**Background**

We sell robot components from a catalogue to university labs, schools and small robotics shops. Customers building arms and legged robots want a finished joint: a hollow planetary robot joint actuator with its drive built in. It bolts between two links and passes power and data to the next joint. We expect to sell 1,500 a year. It is a premium product: torque in a small body comes first, but cost still counts.

**Goals**

- 10 Nm continuously at 315 rpm (enough to hold 10 kg at 0.1 m), and 42 Nm at peak.
- Run from 72 V DC, drawing up to 450 W.
- Carry 2.2 kN at the output, along or across the axis, one at a time; separately, 15 Nm of bending.
- Backlash at the output of 20 arcmin or less.
- Turn one full turn each way while feeding one further joint of the same power, with no cable outside.
- Know the output's position at power-up without a homing move.
- Electronics that can be reached without opening the gears.

**Constraints**

- Diameter 60 mm, to sit flush with our links. Length up to 80 mm over all contacts. Mass up to 600 g.
- Fixed link: M3 screws from the front on a 54 mm circle, at a 15 degree pitch. Every third place is free for the joint's own use.
- Moving link: a 39 mm register and a 30 mm circle with four M4 screws at 90 degrees, four M3 screws 22.5 degrees further on, and a 2.5 mm index pin midway between two M4 screws.
- The moving link's contact block covers two power blades, 7 mm wide, 10 mm apart and 3.5 mm proud of the output face. CAN contacts lie flat on the same face.
- The robot's cable ends in an XT30(2+2) connector, which enters from the rear.
- Dry indoor use.

# The design

## What 42 Nm in a 60 mm body asks for

Rated output is 10 Nm × 33 rad/s = 330 W. From 450 W, that leaves 120 W of heat in a body the size of a fist, so the winding needs a short path to the outer wall.

At peak, the fixed link's sixteen M3 screws share 42 Nm / 27 mm = 1,560 N, or 97 N each. The output's eight screws share 42 Nm / 15 mm = 2,800 N, or 350 N each. The harder problems are motor torque, tooth load and length.

## Where the length and the torque go

| Choice | Option | At the brief's limits | Verdict |
|---|---|---|---|
| Reduction | One planetary stage, 12-tooth sun in a 78-tooth ring, 7.5:1 | Motor must give 5.6 Nm, about 200 kPa of shear in its air gap | Too much |
| | Two planetary stages, 17:1 | 2.5 Nm before losses, 88 kPa; 5,355 rpm at rated speed | Chosen |
| Gears | Inside the rotor | 22.2 mm of bore; pitch circle about half as large, tooth load doubled | Loses |
| | Ahead of the motor | 39 mm pitch circle | Chosen |
| Rotor bearings | Either side of the rotor | At least 10 mm longer, if the first sun keeps its press seat: 86.5 mm | Over 80 mm |
| | Inside the rotor | 76.5 mm overall | Chosen |
| Output bearing | Two 35 × 47 × 7 ball bearings | 4 mm longer: 80.5 mm | Over 80 mm |
| | One crossed roller bearing, 35 × 46 × 5 | Takes force and bending in 5 mm, but not the full 2.2 kN | Too weak |
| | Two of them | Take force and bending in 10 mm | Chosen |

An outer-rotor motor would have a larger air gap radius. But its winding would sit in the middle, away from the wall that must shed the heat.

## Two stages in one ring

Both stages run in one fixed ring of 78 teeth, module 0.5. The first has a 24-tooth sun and three 27-tooth planets, 1 + 78/24 = 4.25. The second has a 26-tooth sun and four 26-tooth planets, 1 + 78/26 = 4. The product is 17.

The second stage sees 10.5 Nm at its sun. Each mesh carries 10.5 Nm / (4 × 6.5 mm) = 404 N. On 7 mm wide teeth that is about 404 / (7 × 0.5 × 0.35) = 330 MPa at the root, which calls for case-hardened steel. That assumes even sharing, and planet teeth bend both ways, so their fatigue life has to be worked out. Three planets would raise it to 440 MPa. Five cannot be spaced evenly, as 78 + 26 does not divide by five.

Each second planet turns on needles on a 4 mm pin. The pin carries 808 N over a 7.5 mm span, so 808 × 7.5 / 8 / 6.28 = 120 MPa in bending. The output boss holds one end and the planet cage the other.

The ring's reaction is 42 − 2.5 = 39.5 Nm. Four 2 mm dowels lie partly in the ring and partly in the housing at a radius of 22.25 mm, with 444 N on each. The glue only stops rattle.

## Motor and heat path

The stator is 50 mm across with a 30 mm bore, stacked from 57 sheets of 0.35 mm (19.95 mm). It is bonded straight into the housing. Ten grooves, 1.7 mm deep, more than double the outer area where they run. They cover about half of the stator's length and leave 1.28 mm of wall over it.

Fourteen 2 mm magnets sit on a steel yoke under a 0.15 mm carbon sleeve, with an air gap of 0.33 mm. I estimate 11 Nm at the output at 8.8 A and 42.7 Nm at 40 A. The peak margin is under 2%. With the gears' losses, the rotor must give about 2.8 Nm at that peak.

Two 6800 bearings carry the rotor. Their seats lie within 0.02 mm of their plates' pilots, which helps the first sun run true.

## Angle sensing and the wires through the middle

A 5 × 4 mm steel tube, fixed to the output, runs back through both suns and the rotor. It carries the output's magnet ring to the rear, where it nests inside the rotor's ring. Two chips on the drive board, whose underside lies 1.5 mm from the rings, read one ring each.

Four wires run through a PTFE liner in the tube to the output board. They twist instead of using a slip ring. Their loops hold about 7 mm of slack, and one turn should use under 1 mm. The rear plug, rated 15 A, carries two joints' 12.5 A.

## How the pieces are made at 1,500 a year

| Pieces | Material | Process and what it asks |
|---|---|---|
| Housing, front ring, bearing plate, end plate, rear cover | Aluminium 6061-T6 | Turned, and all but the bearing plate also milled; pilot and bearing seat in one chucking where both exist |
| Output boss, planet cage | Aluminium 7075-T6 | Turned, drilled and reamed; the cage is also milled |
| Suns, planets | 16MnCr5 | Hobbed, case-hardened, bores ground |
| Ring gear | 42CrMo4 | Turned from tempered tube, broached last, so no heat moves the teeth |
| First carrier, rotor shaft | 42CrMo4 | Turned and milled; carrier broached, shaft's seats ground |
| Planet studs | 100Cr6 | Turned, hardened, ground |
| Rotor yoke | 11SMnPb30 | Turned |
| Laminations | M270-35A | Progressive die; 85,500 sheets a year pay for it |
| Centre tube; wire guide | Stainless 304; acetal | Sawn and ground; turned |
| Encoder hubs | Aluminium 6061-T6 | Turned |
| Bearing shims | Spring steel 301 | Laser-cut, thickness picked to suit each pair of bearings, a narrow one with a wide one |
| Insulating films; thermal pad | PET; silicone | Laser or steel-rule die |
| Boards; power blades | FR4; brass C260 | Etched and soldered; laser-cut and plated |

Bearings, needle cages, planet pins, dowels, screws, magnets, connectors, the fuse and winding wire are bought.

## Building it and getting back in

1. From the front, bond in the bearing plate, then the dowels and ring gear. From the rear, glue in the wound stator.
2. Guide in the rotor from the rear, add the wave washer and screw on the end plate.
3. From the front, mesh the first stage, then the complete output with its bearings and tube. Close with the front ring and its eight M3 screws.
4. At the rear, fit the tube bearing, magnet rings and drive board. Thread and solder the through wires, fix the output board, plug in and close the cover.

Six screws free the cover and expose the drive board; the gears stay shut.

## Check against the brief

- **Diameter, length:** met, 60 mm and 76.5 of 80 mm from plug to blades.
- **Mass:** not shown. I estimate that the pieces add up to about 578 g. The 22 g left must also hold the battery and switch described below, so a complete joint has to be weighed.
- **10 Nm at 315 rpm, 42 Nm peak, 450 W:** to be tested. Shedding up to 120 W depends on the link that the joint is bolted to: in still air the body's own 0.02 m² sheds only about 0.2 W per degree. How much the link must take has to be worked out and given to buyers.
- **2.2 kN along the axis:** to be tested. Centred, it is 0.44 × 2,200 = 970 N equivalent. At the screws, 15 mm off the axis, its bending adds 2 × 33 Nm / 40 mm = 1,650 N, giving 2,620 N. That is too much for one bearing, whose static rating I estimate at 2.4 kN; the pair has 2 × 2.4 = 4.8 kN.
- **2.2 kN across the axis:** to be tested. Acting 7 mm ahead of a single bearing, it would add 2 × 15.4 Nm / 40 mm = 770 N, giving 2,970 N, again over 2.4 kN. A 51 mm bearing would cut into the mounting holes, whose inner edges lie on 50.8 mm. So a second such bearing sits behind the first; with the longer housing and boss it costs 5 mm and about 52 g. The force acts 9.5 mm ahead of the pair's middle and gives 2,200 + 2 × 20.9 Nm / 40 mm = 3,245 N against 4.8 kN. Neither bearing may take more than 2,400 / 3,245 = 74% of it; how evenly the two share it is to be tested.
- **15 Nm of bending:** to be tested. It is 750 N equivalent, about a sixth of the pair's estimated rating.
- **Backlash:** missed as drawn. With 0.03 mm in each mesh, the stages give 7.9 + 2.0 = 10 arcmin; needle play, drawn as 0.08 mm, adds 21.2 + 5.4 = 26.6. Needles and planet bores must be matched to leave under 0.03 mm, then tested.
- **One turn each way, feeding a further joint:** to be tested. The 0.5 mm² wires carry 6.25 A, or 12.5 A/mm², in a warm tube, and their plug is rated 6.5 A. Only software limits the turns.
- **Position at power-up:** met if the output has moved by less than half a turn without power, though past 90 degrees the controller asks the host; a memory on the drive board keeps the turn count. Missed after more, as the count is then wrong. A battery must keep the turns counted while the power is off; its size has to be worked out, and whether it stands the heat under the cover.
- **Access to electronics:** met; six screws free the cover and four the drive board.
- **Link and cable interfaces:** met, but the output's M4 threads pass only 0.4 mm from the output board's recess, and the fixed link's M3 threads 1 mm from the housing's bore. The output board's four screw heads stand 1.6 mm proud, so the link's contact block must be checked for room.
- **Dry indoor use:** not shown. Only the tube's bearing has shields; the output bearing's 0.35 mm slit is open to the front, and there is no lip seal. It needs a dust test, and a shield if dust gets in.
- **Cost:** not costed.

There are three further limits. There is no brake, so an unpowered limb drops. The second bearing leaves only 3.5 mm of length, too little for a brake inside, so the robot needs its own on any limb that could hurt someone, for at least 10 Nm plus what stops a moving limb. The catalogue must say so. The robot's supply must provide the fuse, precharge and bulk capacitor. As that fuse must pass 12.5 A, the through wires have one of their own on the drive board. A fuse should carry no more than three quarters of its rating for long, and 6.25 / 0.75 = 8.3 A, so it is a 10 A one. It is 2.4 mm thick and the cover leaves 2.3 mm, so it lies in a slot in the board. It clears a short circuit, but not an overload: it carries 10 A for hours and opens quickly only at about 20 A, while the wires' plug is rated 6.5 A. The output blades are live until the next link covers them. A switch on the drive board must keep them dead until it senses that link, and must open at such an overload; how it does so has to be worked out.

The model below still lacks the battery and this switch, and neither can wait until after release.

design.py (build123d, millimetres) builds the pieces and their assembly, and ends with product, the parts list, where each made piece names the folder of its shop programs. Part 1 of 2:

FILE: design.py
"""Every piece is built about the joint's axis, Z, which points out of the output face; z = 0 is the front ring's face.
Turned outlines are lists of (diameter, z) or (diameter, z, chamfer), from the front to the rear."""

import math

from build123d import *


# ---------------------------------------------------------------- general
lead_in, edge, mouth = 0.3, 0.2, 0.15  # chamfers: on fits, on other edges, at the mouths of holes
slip, tight, bond = 0.02, 0.02, 0.04  # on diameter: play of a pilot, interference of a press fit, glue gap
firm = 0.03  # interference of the press fits that keep an angle: the first sun and the centre tube
nip = 0.02  # the output bearing's rings are clamped by this much
in_line = 0.02  # a rotor bearing's seat lies within this zone about its plate's pilot
tap_drill = {1.6: 1.25, 2.5: 2.05, 3: 2.5, 4: 3.3}
pitch_of = {1.6: 0.35, 2.5: 0.45, 3: 0.5, 4: 0.7}
drill_angle = 140
small_screw, small_screw_l, short_screw_l, small_clear, small_head_d = 1.6, 4, 3, 1.8, 3  # ISO 4762 M1.6

# ---------------------------------------------------------------- outside
body_d, waist_d = 60, 56
boss_d, boss_z = 39, 6
ring_z, band_z, flange_z, rim_z, cover_z = -5, -20, -45, -56.5, -60.5
cone_l = (body_d - waist_d) / 2
groove_count, groove_pitch, groove_w = 10, 2.1, 1.2
groove_d = 52.6
groove_zs = [band_z - cone_l - k * groove_pitch for k in range(groove_count)]  # front wall of each groove
ring_bore = 44.5
mount_pcd, mount_places, mount_screw, mount_clear = 54, 24, 3, 3.2
mount_thread_l, mount_drill_l = 6, 7.5
mount_angles = [(k + 0.5) * 360 / mount_places for k in range(mount_places)]
ring_screw_angles = mount_angles[1::3]
open_angles = [a for a in mount_angles if a not in ring_screw_angles]
ring_screw_l, pocket_w, pocket_depth, pocket_mouth_r = 8, 6, 2, 1
notch_count, notch_w, notch_flank, notch_z = 16, 4.4, 30, -54.5
flank_run = (notch_z - rim_z) * math.tan(math.radians(notch_flank))
notch_angles = [(k + 0.5) * 360 / notch_count for k in range(notch_count)]
plug_gap_angle, plug_gap_w = -360 / notch_count, 8  # this tooth of the rim gives way to the plug
lug_angles = [notch_angles[k] for k in (0, 4, 7, 8, 12, 15)]
rim_bore, lug_play, lug_root_r, lug_screw_r, lug_bore, lug_sink = 55.4, 0.1, 1, 27.8, 3.2, 1.2
small_thread_l, small_drill_l = 3.8, 4.5

# ---------------------------------------------------------------- output face
output_turn = -15
output_pcd = 30
output_depths = {4: (6, 7.2), 3: (4.5, 5.4)}  # thread: tapped, drilled
output_holes = {4: [0, 90, 180, 270], 3: [22.5, 112.5, 202.5, 292.5]}  # thread: angles
index_d, index_angle, index_l = 2.5, 225, 4
face_board_d, face_board_t, face_screw_square = 25, 1.6, 15
face_board_z = boss_z - face_board_t
face_screw_places = [(i * face_screw_square / 2, k * face_screw_square / 2) for i, k in ((1, 1), (-1, 1), (-1, -1), (1, -1))]
blade_w, blade_t, blade_h, blade_r, blade_x = 7, 1.2, 3.5, 0.6, 5
blade_tab_w, blade_tab_l, blade_slot_w, blade_slot_l = 4, 2, 1.3, 5.2
eyelet_d, eyelet_r, eyelet_angles = 1.3, 9.7, (210, 300)
solder_w, solder_h = 0.5, 0.6  # the fillet round a blade's foot
power_pin_x, power_pin_d, power_head_d = 2, 1.1, 2.2
signal_pin_y, signal_pin_d, signal_head_d = 2.35, 0.8, 1.7
pin_head_h, pin_play = 0.5, 0.1
can_pad_d, can_pad_x, can_pad_y = 2.3, 1.3, 4.9

# ---------------------------------------------------------------- bearings
cross_bore, cross_d, cross_w, cross_count, cross_z = 35, 46, 5, 2, -1.5  # a pair of crossed roller bearings RAU3505
cross_zs = [cross_z - k * cross_w for k in range(cross_count)]
cross_inner_d, cross_outer_bore, cross_roller = 39.7, 40.4, 2
seat_z = cross_z - cross_count * cross_w
shim_t = 0.2  # the inner and the outer rings each lie on a shim, picked from 0.15 to 0.3 to suit the width of both rings; a narrow bearing is paired with a wide one, as the front ring's pilot leaves the outer shim only 0.35
shoulder_z = seat_z - shim_t
ball_bore, ball_d, ball_w, ball_inner_d, ball_outer_bore, ball_size = 10, 19, 5, 12.9, 13.35, 2.4  # 6800
ball_seat_d = ball_bore + tight / 2
steady_d, steady_w, steady_inner_d, steady_outer_bore = 8, 2.5, 6.2, 6.5  # MR85
spigot_d, spigot_gap = 49, 0.15  # the front ring's pilot

# ---------------------------------------------------------------- gears
module, pressure_angle, thinning = 0.5, 20, 0.015  # each tooth is thinned, so a mesh has 0.03 of backlash; the gears run in grease
ring_teeth, sun1_teeth, planet1_teeth, sun2_teeth, planet2_teeth = 78, 24, 27, 26, 26
planet1_count, planet2_count, planet1_w, planet2_w = 3, 4, 3.5, 7
ratio1, ratio2 = 1 + ring_teeth / sun1_teeth, 1 + ring_teeth / sun2_teeth  # 4.25 x 4 = 17
orbit1, orbit2 = module * (sun1_teeth + planet1_teeth) / 2, module * (sun2_teeth + planet2_teeth) / 2
pin_d, pin_l, pin_drill = 4, 13.8, 3.8
needle_d, needle_count, needle_play = 7, 8, 0.02
washer_d, washer_t, end_float = 8, 0.2, 0.05
planet_gap = 2 * (washer_t + end_float)
gear_d, gear_z, gear_end_z = 44, seat_z - planet_gap / 2, -26.3  # the output bearing stands on the housing, clear of the ring gear
gear_waist_d, gear_waist_z, gear_land = 43, -18.5, 1.5  # behind the second stage the ring is lighter
key_d, key_l, key_r, key_angles = 2, 6, 22.25, (0, 90, 180, 270)
key_sink = 0.6  # the ring's dowels end this far under the shim
key_seat_l, key_drill_l = key_l + key_sink, 7.2
cage_d, cage_bore, cage_pocket_d, cage_plate_t = 37.4, 18, 14.8, 1.5
cage_floor_z = seat_z - planet2_w - planet_gap
cage_z = cage_floor_z - cage_plate_t
planet2_angles = [22.5 + k * 360 / planet2_count for k in range(planet2_count)]
cage_screw_angles = [a + 180 / planet2_count for a in planet2_angles]
cage_screw, cage_screw_l, cage_screw_r, cage_clear, cage_bore_d, cage_head_z = 2.5, 10, 15, 2.7, 4.7, -17.5
cage_thread_l, cage_drill_l = 4.8, 5.6
cage_dowel_r, cage_dowel_angles, dowel_drill, dowel_ream_l, dowel_drill_l = 11.2, cage_screw_angles[::2], 1.9, 3.3, 3.9
pin_end_z = cage_z + 0.1  # each pin stands on its floor in the boss, and runs through the cage
pin_hole_l = pin_end_z + pin_l - seat_z
carrier_d, carrier_z, carrier_t, carrier_hub_d, carrier_hub_z = 33, -20.8, 1.5, 17, -19.2
window_d, window_r, cheek_t, cheek_bore, stud_tip_d = 32, 21.2, 0.9, 13.6, 3  # the planets' windows and the rear cheek
window_z = carrier_z - carrier_t
window_end_z = window_z - planet1_w - planet_gap
carrier_end_z = window_end_z - cheek_t
planet1_angles = [k * 360 / planet1_count for k in range(planet1_count)]
scallop_d, scallop_r = 18, 19
spline_d, spline_bore = 13.2, 12.3  # the second sun's shortened teeth are its spline
tube_d, tube_bore, tube_z, tube_l = 5, 4, -1.5, 53
tube_end_z = tube_z - tube_l
liner_d, liner_bore, liner_flange_d, liner_flange_t, liner_end_z = 3.9, 3.6, 6, 0.2, tube_end_z - 0.6
bush_d, bush_l, bush_flange_d, bush_flange_t, bush_play = 6, 4, 10, 0.5, 0.04  # flange bearing 5 x 6 x 4
bush_proud, carrier_float = 0.15, 0.25  # the rear bush stands out of the first carrier's front cheek, and this far from the first sun
sun2_z, sun2_end_z = gear_z, window_z + bush_flange_t - bush_proud
sun1_z, sun1_w, sun1_bore = window_z - bush_proud - carrier_float, 9.5, 8  # pressed on over 6.8
nose_d, nose_flats, nose_l, nose_play = 7.7, 7, 2.2, 0.06

# ---------------------------------------------------------------- motor
stator_d, stator_bore, stator_z, sheet_t, sheet_count = 50, 30, -31.2, 0.35, 57
stack_l = sheet_t * sheet_count
slot_count, tooth_w, slot_mouth, shoe_r, slot_from, slot_to = 12, 3.4, 2.8, 15.6, 16.1, 22.6
film_t, end_film_t, film_lip = 0.15, 0.25, 1.7  # insulation: slot liners and discs, the stack's ends; a liner's lip under the shoe
film_d, end_film_bore, disc_bore = 48, 30.4, 31.2
turn_count, copper_d = 23, 0.63  # 0.68 over the enamel, in nested layers of 8, 8 and 7
coil_t, coil_from, coil_to, coil_play = 1.9, 16.55, 22.4, 0.03
coil_side = tooth_w / 2 + film_t + coil_t
links_bore, links_h = 45.6, 1.6
pole_count, magnet_t, magnet_l, magnet_arc, sleeve_t = 14, 2, 20, 22, 0.15
yoke_d, yoke_bore, yoke_lip_d, yoke_lip_t, web_z, web_t = 25, 22.2, 26.5, 0.8, -39.5, 3
shaft_d, shaft_bore, collar_d, shaft_end_z = 11.5, 5.6, 12.8, -52
ledge_bore, ledge_z, wall_z, winding_bore = 42.4, -27.4, -28.4, 48.6
hub_d, hub_lip_bore = 21.4, 16
front_ball_z, rear_ball_z = -32.4, -45
plate_t, plate_recess_d, plate_step_d, plate_relief_d, plate_relief_z = 0.8, 35, 41.6, 40.5, -26.7
end_seat_d, end_plate_z, dish_d, dish_z, well_d = 52.5, -53.4, 31, -51.7, 29.4
end_flange_d, end_flange_t, end_pilot_bore, end_floor_z, end_back_d = 51.2, 1, 48.2, -54, 49.8
end_pilot_d = stator_d + bond - slip
well_z, end_back_z = dish_z - plate_t, end_floor_z - plate_t
ear_w, ear_play, ear_root_r = 4, 0.1, 1
wave_gap, wave_free, wave_t, wave_d, wave_bore, wave_count = 0.4, 0.9, 0.25, 18.6, 15.4, 3  # flat after 0.15, and then the rotor's end stop
clock_pin_d, clock_pin_l, clock_pin_r, clock_pin_z, clock_tooth = 2, 8, 25.4, -45, 60  # keys the stator behind this tooth, and clocks the end plate
plate_screw_r, plate_head_room, plate_head_h = 27.3, 3.4, 1.8
plate_screw_angles = [notch_angles[k] for k in (2, 5, 10, 13)]

# ---------------------------------------------------------------- encoders and drive
# The rotor's ring has the motor's 14 poles: 63 mT at its own chip, 1 mT at the other. The output's ring has two: 30 to 47 mT at its own, 3 to 7 at the other.
sense_z, sense_t, sense_flange_t, sense_nose, sense_gap = -53.5, 1.2, 0.6, 0.3, 0.35
rotor_ring_d, rotor_ring_bore, output_ring_d, output_ring_bore = 28, 23, 12, 7
rotor_chip_r, output_chip_r = 14, 7
rotor_hub_d, rotor_hub_bore, rotor_hub_recess, output_hub_lip, output_hub_lip_t = 14.6, 13.2, 21.4, 4.1, 0.4
drive_turn = -36  # the board, the end plate and the plug point this way
drive_d, drive_bore, drive_t, drive_z = 49.4, 8, 1.2, -56.2
drive_top_z = drive_z - drive_t
post_d, post_r, post_angles = 4, 22, (30, 150, 210, 330)
lead_r, lead_d, lead_l, lead_z, lead_way, phase_angles, sensor_angle = 20.8, 1.5, 10, -48.5, 3.2, (120, 180, 240), 90
lead_bush_bore, lead_flange_d, lead_flange_t = 1.7, 4.2, 1.1  # the drive board shuts the bushes in
socket_d, socket_head_d, socket_head_h = 2.5, 3, 1.6
sensor_w, sensor_l, sensor_lead_d, sensor_lead_pitch, sensor_notch_w = 2.4, 4, 0.4, 0.8, 2
sensor_socket_x, sensor_socket_w, sensor_socket_l, sensor_socket_h, sensor_pitch = 5.8, 4.2, 4.5, 1.4, 1.2  # Pico-EZmate, two ways
stator_turn = drive_turn + math.degrees(math.asin((coil_side + lead_d / 2) / lead_r))  # each phase pin lies along a coil's flank
clock_pin_angle = stator_turn + clock_tooth
wire_power_d, wire_signal_d, wire_tube_x, wire_tube_y = 1.3, 0.7, 1, 1.2
wire_socket_x, wire_socket_y, wire_socket_w, wire_socket_l, wire_socket_h, wire_pitch = 7.2, -12.8, 12, 7.6, 2, 2  # Pico-Lock, four ways
fet_l, fet_w, fet_h, fet_r, fet_side = 6, 5, 1, 15.3, 3.1  # 5 x 6 power package
fuse_d, fuse_l, fuse_lead_w, fuse_lead_t, fuse_lead_l, fuse_x, fuse_y, fuse_play = 2.4, 7.1, 0.8, 0.4, 1.9, 11.5, 14, 0.3  # for the through wires
pad_from, pad_to, pad_arc, pad_t, pad_r = 12, 19, 170, 1.75, 1.5
cover_d, skirt_d, cover_bore, cover_t, cover_edge, cover_slot_w = 52, 52.4, 50.2, 0.8, 0.6, 6.6
plug_x, plug_l, plug_w, plug_z = 17.8, 13.6, 5.2, -67  # XT30 (2+2)
plug_power_xs, plug_power_d, plug_signal_x, plug_signal_y, plug_signal_d = (16.8, 21.8), 1.6, 13, 1, 0.6
plug_wall, plug_floor, plug_leg = 0.5, 3.5, 1.7


# ================================================================ helpers
def polar(r, angle):
    return r * math.cos(math.radians(angle)), r * math.sin(math.radians(angle))


def turned_by(x, y, angle):
    c, s = polar(1, angle)
    return x * c - y * s, x * s + y * c


def around(r, angles, z=0):
    """Places on a circle, each with its X pointing outward."""
    return [Rot(0, 0, a) * Pos(r, 0, z) for a in angles]


def chamfered(line, inside=False):
    """A turned outline with its chamfers worked out; both of its ends run into end faces."""
    far = 1000 if inside else -1000
    full = [(far, line[0][1]), *line, (far, line[-1][1])]
    out = []
    for before, here, after in zip(full, full[1:], full[2:]):
        d, z = here[:2]
        if len(here) == 2:
            out.append((d, z))
            continue
        for other in (before, after):
            dr, dz = (other[0] - d) / 2, other[1] - z
            step = here[2] / math.hypot(dr, dz)
            out.append((d + 2 * dr * step, z + dz * step))
    return out


def half_section(outside, inside=None):
    """The sketch that a turned piece is revolved from."""
    back = chamfered(inside, True) if inside else [(0, outside[0][1]), (0, outside[-1][1])]
    points = [(d / 2, z) for d, z in chamfered(outside) + back[::-1]]
    return Plane.XZ * Face(Wire.make_polygon(points))


def sleeve(d, z, length, chamfer=0):
    """The outline of a plain cylinder or bore from z to the rear."""
    return [(d, z, chamfer), (d, z - length, chamfer)] if chamfer else [(d, z), (d, z - length)]


def drill_point(d):
    return d / 2 / math.tan(math.radians(drill_angle / 2))


def blind_hole(d, length, drill_d, drill_l):
    """A tapped or reamed hole below z = 0, over its drilled hole and the drill's point."""
    corners = [(0, 0), (d / 2, 0), (d / 2, -length), (drill_d / 2, -length), (drill_d / 2, -drill_l), (0, -drill_l - drill_point(drill_d))]
    return Solid.revolve(Plane.XZ * Face(Wire.make_polygon(corners)), 360, Axis.Z)


def tapped_hole(d, thread_l, drill_l):
    return blind_hole(d, thread_l, tap_drill[d], drill_l)


def sunk_mouth(d):
    """The chamfer that a spot drill leaves at a hole below z = 0."""
    return Pos(0, 0, -mouth) * Solid.make_cone(d / 2, d / 2 + mouth, mouth)


def tip_d(teeth):
    return module * (teeth + 2)


def root_d(teeth):
    return module * (teeth - 2.5)


def base_d(teeth):
    return module * teeth * math.cos(math.radians(pressure_angle))


def flank(teeth, d, thin):
    """Half the angle that an involute tooth spans at diameter d."""
    involute = lambda a: math.tan(a) - a
    half = (math.pi * module / 2 - thin) / (module * teeth) + involute(math.radians(pressure_angle))
    return math.degrees(half - involute(math.acos(min(base_d(teeth) / d, 1))))


def toothed(teeth, inner_d, outer_d, thin):
    """The outline of a spur gear between two diameters, one tooth on +X."""
    edges, step = [], 360 / teeth
    start_d = max(inner_d, base_d(teeth))  # under the base circle lies the rounded root
    ds = (start_d, 0.6 * start_d + 0.4 * outer_d, outer_d)
    side = lambda k, way, d: polar(d / 2, k * step + way * flank(teeth, d, thin))
    for k in range(teeth):
        edges += [Edge.make_three_point_arc(*[side(k, way, d) for d in ds]) for way in (-1, 1)]
        edges += [Edge.make_three_point_arc(side(k, -1, outer_d), polar(outer_d / 2, k * step), side(k, 1, outer_d)),
                  Edge.make_three_point_arc(side(k, 1, start_d), polar(inner_d / 2, (k + 0.5) * step), side(k + 1, -1, start_d))]
    return Face(Wire(edges))


def spur(teeth):
    """The outline that a hob leaves; the blank gives the tips."""
    return toothed(teeth, root_d(teeth), tip_d(teeth) + 0.1, thinning)


def trapezoid(floor, mouth, z0, z1):
    """A notch seen along a radius (X), by its half widths at z0 and z1."""
    return Plane.YZ * Face(Wire.make_polygon([(-floor, z0), (floor, z0), (mouth, z1), (-mouth, z1)]))


def sector(r0, r1, arc):
    """A piece of a ring, its middle on +X."""
    outer, inner = ([polar(r, a) for a in (-arc / 2, 0, arc / 2)] for r in (r1, r0))
    return Face(Wire([Edge.make_three_point_arc(*outer), Edge.make_line(outer[2], inner[2]), Edge.make_three_point_arc(*inner[::-1]), Edge.make_line(inner[0], outer[0])]))


# ================================================================ housing
housing_outside = [(body_d, ring_z, edge / 2), (body_d, band_z), (waist_d, band_z - cone_l), (waist_d, flange_z + cone_l), (body_d, flange_z), (body_d, rim_z, edge)]
housing_inside = [(spigot_d, ring_z, lead_in), (spigot_d, shoulder_z), (gear_d, shoulder_z, edge), (gear_d, ledge_z), (ledge_bore, ledge_z), (ledge_bore, wall_z),
                  (winding_bore, wall_z), (winding_bore, stator_z), (stator_d + bond, stator_z), (stator_d + bond, end_plate_z, lead_in),
                  (end_seat_d, end_plate_z), (end_seat_d, notch_z, edge), (rim_bore, notch_z), (rim_bore, rim_z, edge)]


def fin_edges(z):
    """The V that breaks both edges of the groove behind z."""
    return [(waist_d, z + edge), (waist_d - groove_w - 2 * edge, z - groove_w / 2), (waist_d, z - groove_w - edge)]


def make_housing():
    with BuildPart() as housing:
        revolve(half_section(housing_outside, housing_inside), Axis.Z)
        for z in groove_zs:  # cooling fins
            revolve(half_section(sleeve(body_d + 1, z, groove_w), sleeve(groove_d, z, groove_w)), Axis.Z, mode=Mode.SUBTRACT)
            revolve(half_section(sleeve(waist_d + 0.2, z + edge, groove_w + 2 * edge), fin_edges(z)), Axis.Z, mode=Mode.SUBTRACT)
        with Locations(around(mount_pcd / 2, mount_angles, ring_z)):
            add(tapped_hole(mount_screw, mount_thread_l, mount_drill_l), mode=Mode.SUBTRACT)
        with Locations(around(key_r, key_angles, shoulder_z)):  # the larger part of each dowel's seat
            add(blind_hole(key_d, key_seat_l, dowel_drill, key_drill_l), mode=Mode.SUBTRACT)
        with Locations(around(stator_d / 2, notch_angles)):
            add(Solid.extrude(trapezoid(notch_w / 2, notch_w / 2 + flank_run, notch_z, rim_z), (body_d - stator_d, 0, 0)), mode=Mode.SUBTRACT)
        with Locations(around(body_d / 2, [plug_gap_angle], end_plate_z)):
            Box(body_d - stator_d, plug_gap_w, end_plate_z - rim_z, align=(Align.CENTER, Align.CENTER, Align.MAX), mode=Mode.SUBTRACT)
        with Locations([place * Rot(180, 0, 0) for place in around(lug_screw_r, lug_angles, notch_z)]):
            add(tapped_hole(small_screw, small_thread_l, small_drill_l), mode=Mode.SUBTRACT)
        with Locations([place * Rot(180, 0, 0) for place in around(plate_screw_r, plate_screw_angles, end_plate_z)]):
            add(tapped_hole(small_screw, small_thread_l, small_drill_l), mode=Mode.SUBTRACT)
        with BuildSketch(Plane.XY.offset(notch_z)):  # pockets for the end plate's ears
            with Locations(around(plate_screw_r - ear_w / 2, plate_screw_angles)):
                SlotCenterToCenter(ear_w, ear_w + 2 * ear_play)
        extrude(amount=end_plate_z - notch_z, mode=Mode.SUBTRACT)
        with Locations(around(clock_pin_r, [clock_pin_angle], clock_pin_z)):
            Cylinder(clock_pin_d / 2, clock_pin_z - rim_z, align=(Align.CENTER, Align.CENTER, Align.MAX), mode=Mode.SUBTRACT)
    return housing.part


front_ring_outside = [(body_d, 0, edge), (body_d, ring_z, edge / 2), (spigot_d - slip, ring_z), (spigot_d - slip, seat_z + spigot_gap, lead_in)]
front_ring_inside = [(ring_bore, 0, edge), (ring_bore, cross_z - nip), (cross_d, cross_z - nip), (cross_d, seat_z + spigot_gap, lead_in)]


def ring_face():
    """The front ring's outline with the screw pockets, which are open to the rim."""
    with BuildSketch() as face:
        Circle(body_d / 2)
        with Locations(around(mount_pcd / 2 + pocket_w / 2, ring_screw_angles)):
            SlotCenterToCenter(pocket_w, pocket_w, mode=Mode.SUBTRACT)
        mouths = [v for v in face.vertices() if abs(math.hypot(v.X, v.Y) - body_d / 2) < 0.01 and abs(v.Y) > 0.01]
        fillet(mouths, pocket_mouth_r)
    return face.sketch


def make_front_ring():
    with BuildPart() as ring:
        revolve(half_section(front_ring_outside, front_ring_inside), Axis.Z)
        with BuildSketch():
            Circle(body_d)
            add(ring_face(), mode=Mode.SUBTRACT)
        extrude(amount=-pocket_depth, mode=Mode.SUBTRACT)
        with Locations(around(mount_pcd / 2, mount_angles)):
            Hole(mount_clear / 2)
        with Locations(around(mount_pcd / 2, open_angles)):
            add(sunk_mouth(mount_clear), mode=Mode.SUBTRACT)
    return ring.part


outer_shim_size, inner_shim_size = (spigot_d - edge, gear_d), (boss_d - edge, cross_bore + 2 * edge)


def make_outer_shim():
    """Between the housing's shoulder and the output bearing"""
    return plain_ring(*outer_shim_size, shim_t)


def make_inner_shim():
    """Between the boss's shoulder and the output bearing"""
    return plain_ring(*inner_shim_size, shim_t)


bearing_plate_outside = [(gear_d - slip, gear_end_z, edge), (gear_d - slip, ledge_z, edge), (plate_step_d, ledge_z), (plate_step_d, wall_z, edge),
                         (hub_d, wall_z), (hub_d, front_ball_z - ball_w, edge)]
bearing_plate_inside = [(plate_relief_d, gear_end_z), (plate_relief_d, plate_relief_z), (plate_recess_d, plate_relief_z), (plate_recess_d, wall_z + plate_t),
                        (ball_d, wall_z + plate_t, edge), (ball_d, front_ball_z + plate_t), (hub_lip_bore, front_ball_z + plate_t), (hub_lip_bore, front_ball_z),
                        (ball_d, front_ball_z), (ball_d, front_ball_z - ball_w, lead_in)]


def make_bearing_plate():
    """The wall between gears and motor, with the rotor's front bearing seat"""
    with BuildPart() as plate:
        revolve(half_section(bearing_plate_outside, bearing_plate_inside), Axis.Z)
    return plate.part


wave_z = rear_ball_z - ball_w - wave_gap
end_flange_z, ear_reach_d = end_plate_z - end_flange_t, 2 * plate_screw_r + ear_w + 0.4
end_plate_outside = [(hub_d, rear_ball_z, edge), (hub_d, dish_z), (end_pilot_d, dish_z, lead_in), (end_pilot_d, end_plate_z),
                     (ear_reach_d, end_plate_z), (ear_reach_d, end_flange_z), (end_back_d, end_flange_z), (end_back_d, end_back_z)]
end_plate_inside = [(ball_d, rear_ball_z, lead_in), (ball_d, wave_z), (hub_lip_bore, wave_z), (hub_lip_bore, well_z), (well_d, well_z), (well_d, end_back_z)]
lead_angles = (*phase_angles, sensor_angle)
ear_angles = [a - drive_turn for a in plate_screw_angles]


def make_end_plate():
    """Carries the rotor's rear bearing and, on four posts, the drive board. Its pilot sits in the housing's bore, and screws go through its ears"""
    with BuildPart() as plate:
        revolve(half_section(end_plate_outside, end_plate_inside), Axis.Z)
        with BuildSketch(Plane.XY.offset(rear_ball_z)) as outline:
            Circle(end_flange_d / 2)
            with Locations(around(plate_screw_r - ear_w / 2, ear_angles)):
                SlotCenterToCenter(ear_w, ear_w)
            fillet([v for v in outline.vertices() if abs(math.hypot(v.X, v.Y) - end_flange_d / 2) < 0.01 and abs(v.Y) > 0.01], ear_root_r)
        extrude(amount=end_back_z - rear_ball_z, mode=Mode.INTERSECT)
        room = dish_z - end_floor_z
        revolve(half_section(sleeve(end_pilot_bore, dish_z, room), sleeve(dish_d, dish_z, room)), Axis.Z, mode=Mode.SUBTRACT)  # room for the coils' ends
        with Locations(around(stator_d / 2, [clock_pin_angle - drive_turn], dish_z)):  # slot for the dowel
            Box(2 * clock_pin_d, clock_pin_d + bond, dish_z - end_plate_z, align=(Align.CENTER, Align.CENTER, Align.MAX), mode=Mode.SUBTRACT)
        with BuildSketch(Plane.XY.offset(end_back_z)):
            with Locations(around(post_r, post_angles)):
                Circle(post_d / 2)
        extrude(amount=drive_z - end_back_z)
        for r, angles, d in ((post_r, post_angles, small_screw), (lead_r, lead_angles, lead_way), (plate_screw_r, ear_angles, small_clear)):
            with Locations(around(r, angles)):
                Hole(d / 2, depth=-cover_z)
    return plate.part


cover_outside = [(body_d, notch_z), (body_d, rim_z, edge), (cover_d, rim_z), (cover_d, cover_z, cover_edge)]
lug_half = notch_w / 2 + flank_run - lug_play
lug_flank_x = rim_bore / 2 - 0.2  # the slanted flanks run from here to the rim
cover_floor_z = cover_z + cover_t
cover_slot_x = plug_x - plug_l / 2 - (cover_slot_w - plug_w) / 2
cover_slot_r = 1.6
lug_head_z = rim_z + lug_sink


def make_cover():
    with BuildPart() as cover:
        revolve(half_section(cover_outside), Axis.Z)
        with BuildSketch(Plane.XY.offset(notch_z)) as outline:
            Circle(skirt_d / 2)
            with Locations(around(body_d / 2, lug_angles)):
                Rectangle(body_d - stator_d, 2 * lug_half)
            fillet([v for v in outline.vertices() if abs(math.hypot(v.X, v.Y) - skirt_d / 2) < 0.01 and abs(v.Y) > 0.01], lug_root_r)
        extrude(amount=cover_z - notch_z, mode=Mode.INTERSECT)
        with Locations([place * Pos(0, k * lug_half) for place in around(lug_flank_x, lug_angles) for k in (1, -1)]):  # flanks to match the rim's notches
            add(Solid.extrude(Plane.YZ * Face(Wire.make_polygon([(-flank_run, notch_z), (flank_run, notch_z), (0, rim_z)])), (body_d - stator_d, 0, 0)), mode=Mode.SUBTRACT)
            with Locations((0, 0, rim_z)):
                Cone(0, flank_run, notch_z - rim_z, align=(Align.CENTER, Align.CENTER, Align.MIN), mode=Mode.SUBTRACT)
        revolve(half_section(sleeve(cover_bore, notch_z, notch_z - cover_floor_z)), Axis.Z, mode=Mode.SUBTRACT)
        with Locations([place * Rot(180, 0, 0) for place in around(lug_screw_r, lug_angles, rim_z)]):
            CounterBoreHole(small_clear / 2, lug_bore / 2, lug_sink)
        with Locations(around(plate_screw_r, plate_screw_angles, notch_z)):  # room for the end plate's screws
            Cylinder(plate_head_room / 2, plate_head_h, align=(Align.CENTER, Align.CENTER, Align.MAX), mode=Mode.SUBTRACT)
        with BuildSketch(Plane.XY.offset(notch_z)):  # slot for the plug
            with Locations(around(cover_slot_x + plug_l, [drive_turn])):
                RectangleRounded(2 * plug_l, cover_slot_w, cover_slot_r)
        extrude(amount=cover_z - notch_z, mode=Mode.SUBTRACT)
    return cover.part


# ================================================================ output
solder_room_d, solder_room_z, tube_stop_bore = 17, 2.8, 4.4
guide_d, guide_floor_z, guide_land, guide_press, guide_cup_d = 9, -1, 1, 0.08, 6.5
guide_end_z = guide_floor_z + liner_flange_t
bush_room_d, bush_room_z = bush_flange_d + 0.6, sun2_z + bush_flange_t + end_float
boss_outside = [(boss_d, boss_z, edge), (boss_d, cross_z + shim_t - nip), (cross_bore, cross_z + shim_t - nip), (cross_bore, seat_z, lead_in)]
boss_inside = [(face_board_d + 0.2, boss_z, mouth), (face_board_d + 0.2, face_board_z), (solder_room_d, face_board_z), (solder_room_d, solder_room_z),
               (guide_d, solder_room_z, edge), (guide_d, guide_floor_z), (tube_stop_bore, guide_floor_z), (tube_stop_bore, tube_z),
               (tube_d - firm, tube_z), (tube_d - firm, bush_room_z, lead_in), (bush_room_d, bush_room_z), (bush_room_d, seat_z)]


def make_output_boss():
    """The output flange, and the front cheek of the second carrier."""
    with BuildPart() as boss:
        revolve(half_section(boss_outside, boss_inside), Axis.Z)
        for thread, angles in output_holes.items():
            with Locations(around(output_pcd / 2, angles, boss_z)):
                add(tapped_hole(thread, *output_depths[thread]), mode=Mode.SUBTRACT)
                add(sunk_mouth(thread), mode=Mode.SUBTRACT)
        with Locations(around(output_pcd / 2, [index_angle], boss_z)):
            Hole(index_d / 2, index_l)
            add(sunk_mouth(index_d), mode=Mode.SUBTRACT)
        with Locations([(x, y, face_board_z) for x, y in face_screw_places]):
            add(tapped_hole(small_screw, small_thread_l, small_drill_l), mode=Mode.SUBTRACT)
        with Locations([place * Rot(180, 0, 0) for place in around(orbit2, planet2_angles, seat_z)]):
            Hole((pin_d - tight) / 2, pin_hole_l)
        with Locations([place * Rot(180, 0, 0) for place in around(cage_screw_r, cage_screw_angles, seat_z)]):
            add(tapped_hole(cage_screw, cage_thread_l, cage_drill_l), mode=Mode.SUBTRACT)
        with Locations([place * Rot(180, 0, 0) for place in around(cage_dowel_r, cage_dowel_angles, seat_z)]):
            add(blind_hole(key_d, key_l / 2, dowel_drill, dowel_drill_l), mode=Mode.SUBTRACT)
    return boss.part


guide_outside = sleeve(guide_d + guide_press, solder_room_z, solder_room_z - guide_end_z, lead_in)
guide_cup_z = guide_end_z + guide_land
wire_ds = (wire_power_d, wire_power_d, wire_signal_d, wire_signal_d)  # minus, plus, CAN high, CAN low
guide_holes = [(wire_tube_x, 0), (-wire_tube_x, 0), (0, wire_tube_y), (0, -wire_tube_y)]


def make_wire_guide():
    """Grips the four through wires, each in its own hole, so that their twist ends short of the solder; its cup is filled with silicone"""
    with BuildPart() as guide:
        revolve(half_section(guide_outside), Axis.Z)
        with Locations((0, 0, solder_room_z)):
            Hole(guide_cup_d / 2, solder_room_z - guide_cup_z)
        for place, d in zip(guide_holes, wire_ds):
            with Locations((*place, guide_cup_z)):
                Hole(d / 2)
    return guide.part


cage_outside = sleeve(cage_d, seat_z, seat_z - cage_z, edge)
cage_inside = sleeve(cage_bore, seat_z, seat_z - cage_z, edge)


def make_planet_cage():
    """The second carrier's rear cheek. Its four posts clamp the output bearings' inner rings, and two dowels carry its torque"""
    with BuildPart() as cage:
        revolve(half_section(cage_outside, cage_inside), Axis.Z)
        with Locations(around(orbit2, planet2_angles, seat_z)):
            Hole(cage_pocket_d / 2, seat_z - cage_floor_z)
            Hole((pin_d + slip) / 2)
        with Locations(around(cage_dowel_r, cage_dowel_angles, seat_z)):
            add(blind_hole(key_d + slip, dowel_ream_l, dowel_drill, dowel_drill_l), mode=Mode.SUBTRACT)
        with Locations([place * Rot(180, 0, 0) for place in around(cage_screw_r, cage_screw_angles, cage_z)]):
            CounterBoreHole(cage_clear / 2, cage_bore_d / 2, cage_head_z - cage_z)
    return cage.part


tube_outside = sleeve(tube_d, tube_z, tube_l, edge)
tube_inside = sleeve(tube_bore, tube_z, tube_l, edge / 2)


def make_centre_tube():
    """Guides the through wires, and brings the output's angle to the rear"""
    with BuildPart() as tube:
        revolve(half_section(tube_outside, tube_inside), Axis.Z)
    return tube.part


# ================================================================ gears
ring_tip_d, ring_root_d = module * (ring_teeth - 2), module * (ring_teeth + 2.5)
gear_outside = [(gear_d - slip, gear_z, edge), (gear_d - slip, gear_waist_z), (gear_waist_d, gear_waist_z), (gear_waist_d, gear_end_z + gear_land),
                (gear_d - slip, gear_end_z + gear_land), (gear_d - slip, gear_end_z, lead_in)]
gear_inside = sleeve(ring_tip_d, gear_z, gear_z - gear_end_z, edge)


def make_ring_gear():
    with BuildPart() as ring:
        revolve(half_section(gear_outside, gear_inside), Axis.Z)
        extrude(toothed(ring_teeth, ring_tip_d - 0.1, ring_root_d, -thinning), amount=ledge_z, dir=(0, 0, 1), mode=Mode.SUBTRACT)
        with Locations(around(key_r, key_angles, seat_z)):  # grooves from end to end: the ring slides in along its dowels
            Hole((key_d + bond) / 2)
    return ring.part


def planet_outlines(teeth, width):
    return sleeve(tip_d(teeth), 0, width, edge), sleeve(needle_d, 0, width, edge)


def planet(teeth, width):
    with BuildPart() as gear:
        revolve(half_section(*planet_outlines(teeth, width)), Axis.Z)
        extrude(spur(teeth), amount=width + 1, both=True, mode=Mode.INTERSECT)
    return gear.part


def make_first_planet():
    return planet(planet1_teeth, planet1_w)


def make_second_planet():
    return planet(planet2_teeth, planet2_w)


sun1_end_z, nose_z = sun1_z - sun1_w, sun1_z - nose_l
sun1_step_z = nose_z + edge / 2
sun1_outside = sleeve(tip_d(sun1_teeth), sun1_z, sun1_w, edge)
sun1_inside = [(nose_flats - 0.1, sun1_z), (nose_flats - 0.1, sun1_step_z), (sun1_bore, sun1_step_z), (sun1_bore, sun1_end_z, edge)]


def make_first_sun():
    """Pressed on by its long round bore, up to the rotor's shoulder; the planets run on its front end."""
    with BuildPart() as sun:
        revolve(half_section(sun1_outside, sun1_inside), Axis.Z)
        extrude(spur(sun1_teeth), amount=-web_z, both=True, mode=Mode.INTERSECT)
        with BuildSketch(Plane.XY.offset(sun1_z)):  # two flats back up the press fit
            Circle(nose_d / 2)
            Rectangle(nose_d, nose_flats, mode=Mode.INTERSECT)
        extrude(amount=-sun1_w, mode=Mode.SUBTRACT)
    return sun.part


sun2_outside = [(tip_d(sun2_teeth), sun2_z, edge), (tip_d(sun2_teeth), carrier_hub_z), (spline_d, carrier_hub_z), (spline_d, sun2_end_z, lead_in)]
sun2_inside = sleeve(bush_d, sun2_z, sun2_z - sun2_end_z, lead_in)


def make_second_sun():
    with BuildPart() as sun:
        revolve(half_section(sun2_outside, sun2_inside), Axis.Z)
        extrude(spur(sun2_teeth), amount=-ledge_z, both=True, mode=Mode.INTERSECT)
    return sun.part


carrier_outside = [(carrier_hub_d, carrier_hub_z, edge), (carrier_hub_d, carrier_z), (carrier_d, carrier_z, edge), (carrier_d, carrier_end_z, edge)]
carrier_inside = [(spline_bore, carrier_hub_z, edge), (spline_bore, window_z), (cheek_bore, window_z), (cheek_bore, carrier_end_z, edge)]
scallop_angles = [a + 180 / planet1_count for a in planet1_angles]


def make_first_carrier():
    """Two cheeks and three posts in one piece; the planets slide into its windows from the side."""
    with BuildPart() as carrier:
        revolve(half_section(carrier_outside, carrier_inside), Axis.Z)
        extrude(toothed(sun2_teeth, spline_bore - 0.05, spline_d - tight, thinning), amount=-ledge_z, both=True, mode=Mode.SUBTRACT)
        with Locations(around(window_r, planet1_angles, (window_z + window_end_z) / 2)):
            Cylinder(window_d / 2, window_z - window_end_z, mode=Mode.SUBTRACT)
        with Locations(around(orbit1, planet1_angles, carrier_z)):
            Hole((pin_d - tight) / 2, carrier_t + planet_gap)
            Hole((stud_tip_d - tight) / 2)
        with Locations(around(scallop_r, scallop_angles, carrier_z)):
            Hole(scallop_d / 2)
    return carrier.part


stud_l = carrier_z - window_end_z
stud_outside = [(pin_d, 0, edge), (pin_d, -stud_l, edge), (stud_tip_d, -stud_l), (stud_tip_d, -stud_l - cheek_t, edge)]


def make_planet_stud():
    """Pressed into both cheeks, until its shoulder stands on the rear one."""
    with BuildPart() as stud:
        revolve(half_section(stud_outside), Axis.Z)
    return stud.part


# ================================================================ motor
def slot_outline(angle):
    """The corners of one stator slot; its mouth runs out into the bore."""
    half = 180 / slot_count
    side = [(stator_bore / 2 - 1, -slot_mouth / 2), (shoe_r, -slot_mouth / 2), turned_by(slot_from, tooth_w / 2, -half), turned_by(slot_to, tooth_w / 2, -half)]
    corners = [*side, (slot_to / math.cos(math.radians(half)), 0), *[(x, -y) for x, y in side[::-1]]]
    return [turned_by(x, y, angle) for x, y in corners]


tooth_angles = [k * 360 / slot_count for k in range(slot_count)]
slot_angles = [a + 180 / slot_count for a in tooth_angles]
slot_r = 0.2


def stator_face(d, bore):
    with BuildSketch() as face:
        Circle(d / 2)
        for angle in slot_angles:
            with BuildSketch(mode=Mode.SUBTRACT) as slot:
                Polygon(*slot_outline(angle), align=None)
                fillet(slot.vertices(), slot_r)
        Circle(bore / 2, mode=Mode.SUBTRACT)
    return face.sketch


def make_lamination():
    """Coated with bonding lacquer, and baked into a stack that is clocked on the notch."""
    with BuildPart() as sheet:
        extrude(stator_face(stator_d, stator_bore), amount=sheet_t)
        with Locations(around(clock_pin_r, [clock_tooth], sheet_t)):
            Hole((clock_pin_d + bond) / 2)
    return sheet.part


def make_end_insulator():
    """Keeps the coils off the end of the stack."""
    with BuildPart() as film:
        extrude(stator_face(film_d, end_film_bore), amount=end_film_t)
    return film.part


slot_liner_l = stack_l + 2 * end_film_t


def make_slot_liner():
    """As it lies in the slot on +X, with a lip under each shoe; it passes through both end insulators."""
    corners = [Vector(p) for p in slot_outline(0)[1:-1]]
    lips = [root + (tip - root).normalized() * film_lip for tip, root in (corners[:2], corners[:-3:-1])]
    with BuildPart() as liner:
        with BuildLine():
            FilletPolyline(lips[0], *corners[1:-1], lips[1], radius=2 * film_t)
        make_brake_formed(film_t, slot_liner_l, side=Side.LEFT)
    return liner.part


def make_front_disc():
    """Self-adhesive film on the wall before the winding."""
    return plain_ring(film_d, disc_bore, film_t)


def make_rear_disc():
    """Self-adhesive film on the end plate, behind the winding."""
    with BuildPart() as disc:
        add(make_front_disc())
        with Locations(around(lead_r, lead_angles, film_t)):
            Hole((lead_way + edge) / 2)
    return disc.part


def make_coil():
    wound_w = tooth_w + 2 * film_t
    with BuildPart() as coil:
        with BuildSketch(Plane.YZ.offset(coil_from)):
            RectangleRounded(wound_w + 2 * coil_t, slot_liner_l + 2 * coil_t, coil_t)
            Rectangle(wound_w + 2 * coil_play, slot_liner_l + 2 * coil_play, mode=Mode.SUBTRACT)
        extrude(amount=coil_to - coil_from)
    return coil.part


def make_thermistor():
    with BuildPart() as sensor:
        Box(sensor_w, lead_d, sensor_l, align=(Align.CENTER, Align.CENTER, Align.MAX))
        fillet(sensor.edges().filter_by(Axis.Z), lead_in)
    return sensor.part


steady_seat_d = steady_d - tight / 2
shaft_outside = [(nose_d - nose_play, sun1_z, lead_in), (nose_d - nose_play, nose_z), (sun1_bore + firm, nose_z - lead_in), (sun1_bore + firm, sun1_end_z),
                 (ball_seat_d, sun1_end_z, edge), (ball_seat_d, front_ball_z - ball_w), (shaft_d + 2 * tight, front_ball_z - ball_w, edge), (shaft_d + 2 * tight, web_z - web_t), (collar_d, web_z - web_t), (collar_d, rear_ball_z),
                 (ball_seat_d, rear_ball_z), (ball_seat_d, shaft_end_z, lead_in)]
shaft_inside = [(shaft_bore, sun1_z), (shaft_bore, shaft_end_z + steady_w + 0.5), (steady_d - 1, shaft_end_z + steady_w + 0.5), (steady_d - 1, shaft_end_z + steady_w),
                (steady_seat_d, shaft_end_z + steady_w), (steady_seat_d, shaft_end_z, edge)]


def make_rotor_shaft():
    """The yoke's seat is knurled; the nose has two flats for the first sun."""
    with BuildPart() as shaft:
        revolve(half_section(shaft_outside, shaft_inside), Axis.Z)
        with Locations(around((nose_flats - nose_play) / 2, (90, 270), sun1_z)):
            Box(nose_d, ball_d, nose_l, align=(Align.MIN, Align.CENTER, Align.MAX), mode=Mode.SUBTRACT)
    return shaft.part


yoke_z, yoke_end_z = stator_z + yoke_lip_t, stator_z - magnet_l
yoke_outside = [(yoke_lip_d, yoke_z, edge), (yoke_lip_d, stator_z), (yoke_d, stator_z), (yoke_d, yoke_end_z, edge)]
yoke_inside = [(yoke_bore, yoke_z, edge), (yoke_bore, web_z), (shaft_d, web_z, edge), (shaft_d, web_z - web_t, lead_in), (yoke_bore, web_z - web_t), (yoke_bore, yoke_end_z, edge)]


def make_rotor_yoke():
    with BuildPart() as yoke:
        revolve(half_section(yoke_outside, yoke_inside), Axis.Z)
    return yoke.part


def make_magnet():
    with BuildPart() as magnet:
        extrude(sector((yoke_d + bond) / 2, yoke_d / 2 + magnet_t, magnet_arc), amount=magnet_l, dir=(0, 0, -1))
        chamfer(magnet.faces().sort_by(Axis.Z)[-1].edges().filter_by(GeomType.CIRCLE), edge)
    return magnet.part


def plain_ring(d, bore, length, outer_chamfer=0, inner_chamfer=0):
    """A ring that stands on z = 0."""
    with BuildPart() as ring:
        revolve(half_section(sleeve(d, length, length, outer_chamfer), sleeve(bore, length, length, inner_chamfer)), Axis.Z)
    return ring.part


def make_magnet_sleeve():
    bore = yoke_d + 2 * magnet_t + bond
    return plain_ring(bore + 2 * sleeve_t, bore, magnet_l)


# ================================================================ encoders
sense_flange_z = sense_z + sense_flange_t
rotor_hub_z = rear_ball_z - ball_w
rotor_hub_outside = [(collar_d, rotor_hub_z), (collar_d, rotor_hub_z - sense_nose), (rotor_hub_d, rotor_hub_z - sense_nose, edge), (rotor_hub_d, sense_flange_z), (rotor_ring_d, sense_flange_z),
                     (rotor_ring_d, sense_z), (rotor_ring_bore - bond, sense_z), (rotor_ring_bore - bond, sense_z - sense_t, edge)]
rotor_hub_inside = [(ball_seat_d + bond, rotor_hub_z, lead_in), (ball_seat_d + bond, shaft_end_z), (rotor_hub_bore, shaft_end_z), (rotor_hub_bore, sense_z),
                    (rotor_hub_recess, sense_z), (rotor_hub_recess, sense_z - sense_t)]
output_hub_z, output_hub_end_z = shaft_end_z - sense_gap, tube_end_z - output_hub_lip_t  # its lip stands on the tube's end, so it stays clear of the tube bearing
output_hub_outside = [(steady_inner_d, output_hub_z), (steady_inner_d, sense_flange_z), (output_ring_d, sense_flange_z), (output_ring_d, sense_z),
                      (output_ring_bore - bond, sense_z), (output_ring_bore - bond, output_hub_end_z, edge)]
output_hub_inside = [(tube_d + bond, output_hub_z, edge), (tube_d + bond, tube_end_z), (output_hub_lip, tube_end_z), (output_hub_lip, output_hub_end_z)]


def make_rotor_encoder_hub():
    with BuildPart() as hub:
        revolve(half_section(rotor_hub_outside, rotor_hub_inside), Axis.Z)
    return hub.part


def make_output_encoder_hub():
    with BuildPart() as hub:
        revolve(half_section(output_hub_outside, output_hub_inside), Axis.Z)
    return hub.part


# ================================================================ boards
face_pin_places = [(power_pin_x, 0), (-power_pin_x, 0), (0, signal_pin_y), (0, -signal_pin_y)]
plug_power_places = [(x, 0) for x in plug_power_xs]
plug_signal_places = [(plug_signal_x, k * plug_signal_y) for k in (1, -1)]
fet_places = [(*turned_by(fet_r, k * fet_side, a), a) for a in phase_angles for k in (1, -1)]  # high side, low side


def make_drive_board():
    """Its top faces the cover, so its Y runs against the joint's"""
    holes = [([polar(post_r, a) for a in post_angles], small_clear), ([polar(lead_r, a) for a in phase_angles], socket_d + pin_play), ([(0, 0)], drive_bore),
             (plug_power_places, plug_power_d + 2 * pin_play), (plug_signal_places, plug_signal_d + 2 * pin_play)]
    with BuildPart() as board:
        with BuildSketch():
            Circle(drive_d / 2)
            for places, d in holes:
                with Locations([(x, -y) for x, y in places]):
                    Circle(d / 2, mode=Mode.SUBTRACT)
            with Locations(around(drive_d / 2, [-sensor_angle])):  # the thermistor's leads come up through this notch
                SlotCenterToCenter(drive_d - 2 * lead_r, sensor_notch_w, mode=Mode.SUBTRACT)
            with Locations((fuse_x, -fuse_y)):  # the fuse's body lies in this slot
                RectangleRounded(fuse_l + 2 * fuse_play, fuse_d + 2 * fuse_play, 2 * fuse_play, mode=Mode.SUBTRACT)
        extrude(amount=drive_t)
    return board.part


def make_output_board():
    holes = [(face_screw_places, small_clear), ([polar(eyelet_r, a) for a in eyelet_angles], eyelet_d),
             (face_pin_places[:2], power_pin_d + pin_play), (face_pin_places[2:], signal_pin_d + pin_play)]
    with BuildPart() as board:
        with BuildSketch():
            Circle(face_board_d / 2)
            for places, d in holes:
                with Locations(places):
                    Circle(d / 2, mode=Mode.SUBTRACT)
            with Locations((blade_x, 0), (-blade_x, 0)):
                SlotOverall(blade_slot_l, blade_slot_w, rotation=90, mode=Mode.SUBTRACT)
        extrude(amount=face_board_t)
    return board.part


def make_blade():
    """A power contact, flat as it is cut: the blade above y = 0, its solder tab below."""
    with BuildPart() as blade:
        with BuildSketch() as flat:
            Rectangle(blade_w, blade_h, align=(Align.CENTER, Align.MIN))
            fillet(flat.vertices().group_by(Axis.Y)[-1], blade_r)
            Rectangle(blade_tab_w, blade_tab_l, align=(Align.CENTER, Align.MAX))
            fillet(flat.vertices().group_by(Axis.Y)[0], blade_r)
        extrude(amount=blade_t)
    return blade.part


def make_blade_solder():
    """The fillet round a blade's foot, on z = 0"""
    with BuildPart() as solder:
        with BuildSketch():
            RectangleRounded(blade_t + 2 * solder_w, blade_w + 2 * solder_w, solder_w + 0.1)
        with BuildSketch(Plane.XY.offset(solder_h)):
            RectangleRounded(blade_t + 0.1, blade_w + 0.1, 0.1)
        loft()
        Box(blade_t, blade_w, 2 * blade_h, mode=Mode.SUBTRACT)
    return solder.part

def wire_pin(d, head_d):
    """A wire's stripped end in its solder, the dome on z = 0"""
    with BuildPart() as pin:
        with BuildSketch(Plane.XZ):
            Ellipse(head_d / 2, pin_head_h)
            Rectangle(head_d, head_d, align=(Align.MIN, Align.MIN), mode=Mode.INTERSECT)
            Rectangle(d / 2, face_board_t, align=(Align.MIN, Align.MAX))
        revolve(axis=Axis.Z)
    return pin.part


def make_thermal_pad():
    """Lies on the six MOSFETs, and is squeezed by a quarter under the cover"""
    with BuildPart() as pad:
        with BuildSketch() as flat:
            add(sector(pad_from, pad_to, pad_arc))
            fillet(flat.vertices(), pad_r)
        extrude(amount=pad_t)
    return pad.part


def make_mosfet():
    with BuildPart() as fet:
        Box(fet_l, fet_w, fet_h, align=(Align.CENTER, Align.CENTER, Align.MAX))
    return fet.part


def make_fuse():
    """Its body lies in the drive board's slot, its flattened leads on the board's top at z = 0."""
    with BuildPart() as fuse:
        with Locations([Pos(0, 0, -fuse_lead_t / 2) * Rot(0, 90, 0)]):
            Cylinder(fuse_d / 2, fuse_l)
        Box(fuse_l + 2 * fuse_lead_l, fuse_lead_w, fuse_lead_t, align=(Align.CENTER, Align.CENTER, Align.MAX))
    return fuse.part


def make_plug():
    """XT30 (2+2) on the board's top at z = 0: a keyed shroud round two power and two CAN pins."""
    height = drive_top_z - plug_z
    with BuildPart() as plug:
        with BuildSketch() as shell:
            with Locations((plug_x, 0)):
                Rectangle(plug_l, plug_w)
            chamfer(shell.vertices().group_by(Axis.X)[0], 2 * plug_wall)
            fillet(shell.vertices().group_by(Axis.X)[-1], 2 * plug_wall)
        extrude(amount=-height)
        with BuildSketch(Plane.XY.offset(-plug_floor)):
            offset(shell.sketch, -plug_wall)
        extrude(amount=-height, mode=Mode.SUBTRACT)
        for places, d in ((plug_power_places, plug_power_d), (plug_signal_places, plug_signal_d)):
            with Locations([(x, y, plug_leg) for x, y in places]):
                Cylinder(d / 2, plug_leg + height - 1, align=(Align.CENTER, Align.CENTER, Align.MAX))
    return plug.part


def make_phase_socket():
    """Its head lies on the board's top at z = 0; the pin comes in from the board's underside."""
    outside = [(socket_d, drive_t), (socket_d, 0), (socket_head_d, 0), (socket_head_d, -socket_head_h, edge)]
    inside = [(lead_d - tight, drive_t, lead_in), (lead_d - tight, -socket_head_h)]
    with BuildPart() as socket:
        revolve(half_section(outside, inside), Axis.Z)
    return socket.part


# Both small connectors lie on the board's top at z = 0, and their wires leave toward +Y.
shell_t, mouth_y, barb, barb_l, key_w = 0.25, 4.15, 0.3, 1.2, 0.5
wire_plug_w, wire_plug_l, wire_plug_out = 9.2, 5.8, 1.2
wire_plug_y, barb_y = mouth_y + wire_plug_out - wire_plug_l / 2, 1
wire_plug_h = wire_socket_h - 2 * shell_t
wire_plug_xs = [k * wire_pitch for k in (0.5, 1.5, -1.5, -0.5)]  # minus, plus, CAN high, CAN low
sensor_plug_w, sensor_plug_l, sensor_mouth_y = 3.2, 3.7, 2.5


def make_wire_socket():
    """A shell with a window for each latch, and a keyway off its middle."""
    with BuildPart() as socket:
        with Locations((0, mouth_y)):
            Box(wire_socket_w, wire_socket_l, wire_socket_h, align=(Align.CENTER, Align.MAX, Align.MAX))
        with BuildSketch(Plane.XY.offset(-shell_t)):
            with Locations((0, wire_plug_y)):
                Rectangle(wire_plug_w + slip, wire_plug_l)
            with Locations((0, barb_y)):
                Rectangle(wire_socket_w, barb_l + pin_play)
        extrude(amount=-wire_plug_h - slip, mode=Mode.SUBTRACT)
        with Locations((wire_pitch, wire_plug_y, -wire_socket_h)):
            Box(key_w + pin_play, wire_plug_l, 2 * shell_t, mode=Mode.SUBTRACT)
    return socket.part


def make_wire_plug():
    with BuildPart() as plug:
        with BuildSketch(Plane.XY.offset(-shell_t)):
            with Locations((0, wire_plug_y)):
                Rectangle(wire_plug_w, wire_plug_l)
            with Locations((0, barb_y)):  # two latches, ramped toward the nose
                Trapezoid(wire_plug_w + 2 * barb, barb_l, math.degrees(math.atan2(barb_l, barb)), rotation=180)
        extrude(amount=-wire_plug_h)
        with Locations((wire_pitch, wire_plug_y, shell_t / 2 - wire_socket_h)):
            Box(key_w, wire_plug_l, shell_t)
        with Locations([Pos(x, mouth_y + wire_plug_out, -wire_socket_h / 2) * Rot(-90, 0, 0) for x in wire_plug_xs]):
            Hole(wire_power_d / 2, wire_plug_out)
    return plug.part


def make_sensor_socket():
    """A tray; the plug is pressed in from above, and goes in only with its wires toward the gap."""
    with BuildPart() as socket:
        with Locations((0, sensor_mouth_y)):
            Box(sensor_socket_w, sensor_socket_l, sensor_socket_h, align=(Align.CENTER, Align.MAX, Align.MAX))
        with BuildSketch(Plane.XY.offset(-shell_t)):
            with Locations((0, sensor_mouth_y - sensor_socket_l / 2)):
                Rectangle(sensor_plug_w - tight, sensor_plug_l - tight)
                Rectangle(sensor_pitch + 2 * sensor_lead_d, sensor_socket_l, align=(Align.CENTER, Align.MIN))
        extrude(amount=-sensor_socket_h, mode=Mode.SUBTRACT)
    return socket.part


def make_sensor_plug():
    with BuildPart() as plug:
        with Locations((0, sensor_mouth_y - sensor_socket_l / 2, -shell_t)):
            Box(sensor_plug_w, sensor_plug_l, sensor_socket_h - shell_t, align=(Align.CENTER, Align.CENTER, Align.MAX))
        chamfer(plug.faces().sort_by(Axis.Z)[-1].edges(), edge / 2)
    return plug.part


# ================================================================ standard parts
def socket_screw(outline, key, top, dome=None):
    """A screw from its half outline (r, z); the head stands on z = 0."""
    with BuildPart() as screw:
        with BuildSketch(Plane.XZ):
            with BuildLine():
                Polyline(*outline)
                if dome:
                    RadiusArc(outline[-1], outline[0], -dome)
                else:
                    Line(outline[-1], outline[0])
            make_face()
        revolve(axis=Axis.Z)
        with BuildSketch(Plane.XY.offset(top)):
            RegularPolygon(key / 2, 6, major_radius=False)
        extrude(amount=-0.55 * top, mode=Mode.SUBTRACT)
    return screw.part


def shank(d, length):
    return [(0, -length), (0.38 * d, -length), (d / 2, 0.12 * d - length), (d / 2, 0)]


def cap_screw(d, length, head_d, key):
    """ISO 4762"""
    return socket_screw([(head_d / 2 - 0.1 * d, d), (0, d), *shank(d, length), (head_d / 2, 0), (head_d / 2, 0.9 * d)], key, d)


def make_ring_screw():
    """ISO 7380 M3"""
    head_d, head_h, rim = 5.7, 1.65, 0.25
    return socket_screw([(1.25, head_h), (0, head_h), *shank(mount_screw, ring_screw_l), (head_d / 2, 0), (head_d / 2, rim)], 2, head_h, dome=3.3)


def dowel(d, length):
    """A dowel pin from z = 0 to its length."""
    with BuildPart() as pin:
        revolve(half_section(sleeve(d, length, length, d / 10)), Axis.Z)
    return pin.part


def make_cross_inner():
    middle, ridge = -cross_w / 2, cross_roller / 2
    outside = [(cross_inner_d, 0), (cross_inner_d, middle + ridge), (cross_inner_d + 2 * ridge, middle), (cross_inner_d, middle - ridge), (cross_inner_d, -cross_w)]
    with BuildPart() as ring:
        revolve(half_section(outside, sleeve(cross_bore, 0, cross_w, edge)), Axis.Z)
    return ring.part


def make_cross_outer():
    middle, race_d = -cross_w / 2, cross_inner_d + cross_roller + 0.1
    half = (race_d - cross_outer_bore) / 2
    inside = [(cross_outer_bore, 0), (cross_outer_bore, middle + half), (race_d, middle), (cross_outer_bore, middle - half), (cross_outer_bore, -cross_w)]
    with BuildPart() as ring:
        revolve(half_section(sleeve(cross_d, 0, cross_w, edge), inside), Axis.Z)
    return ring.part


def make_ball_inner():
    """A rotor bearing's inner ring with its raceway."""
    with BuildPart() as ring:
        add(plain_ring(ball_inner_d, ball_bore, ball_w))
        with Locations((0, 0, ball_w / 2)):
            Torus((ball_bore + ball_d) / 4, ball_size / 2 + slip, mode=Mode.SUBTRACT)
    return ring.part


def make_ball_outer():
    with BuildPart() as ring:
        add(plain_ring(ball_d, ball_outer_bore, ball_w, lead_in))
        with Locations((0, 0, ball_w / 2)):
            Torus((ball_bore + ball_d) / 4, ball_size / 2)
    return ring.part


def needle_set(width):
    r, needle = (needle_d + pin_d) / 4, (needle_d - pin_d) / 2 - 2 * needle_play
    with BuildPart() as cage:
        revolve(half_section(sleeve(needle_d - 0.3, 0, width), sleeve(pin_d + 0.3, 0, width)), Axis.Z)
        with Locations((0, 0, -width / 2)), PolarLocations(r, needle_count):
            Cylinder(needle / 2, width - 1)
    return cage.part


def make_bush():
    """The flange stands on z = 0."""
    outside = [(bush_flange_d, bush_flange_t), (bush_flange_d, 0), (bush_d + 2 * tight, 0), (bush_d + 2 * tight, bush_flange_t - bush_l, edge)]
    with BuildPart() as bush:
        revolve(half_section(outside, sleeve(tube_d + bush_play, bush_flange_t, bush_l)), Axis.Z)
    return bush.part
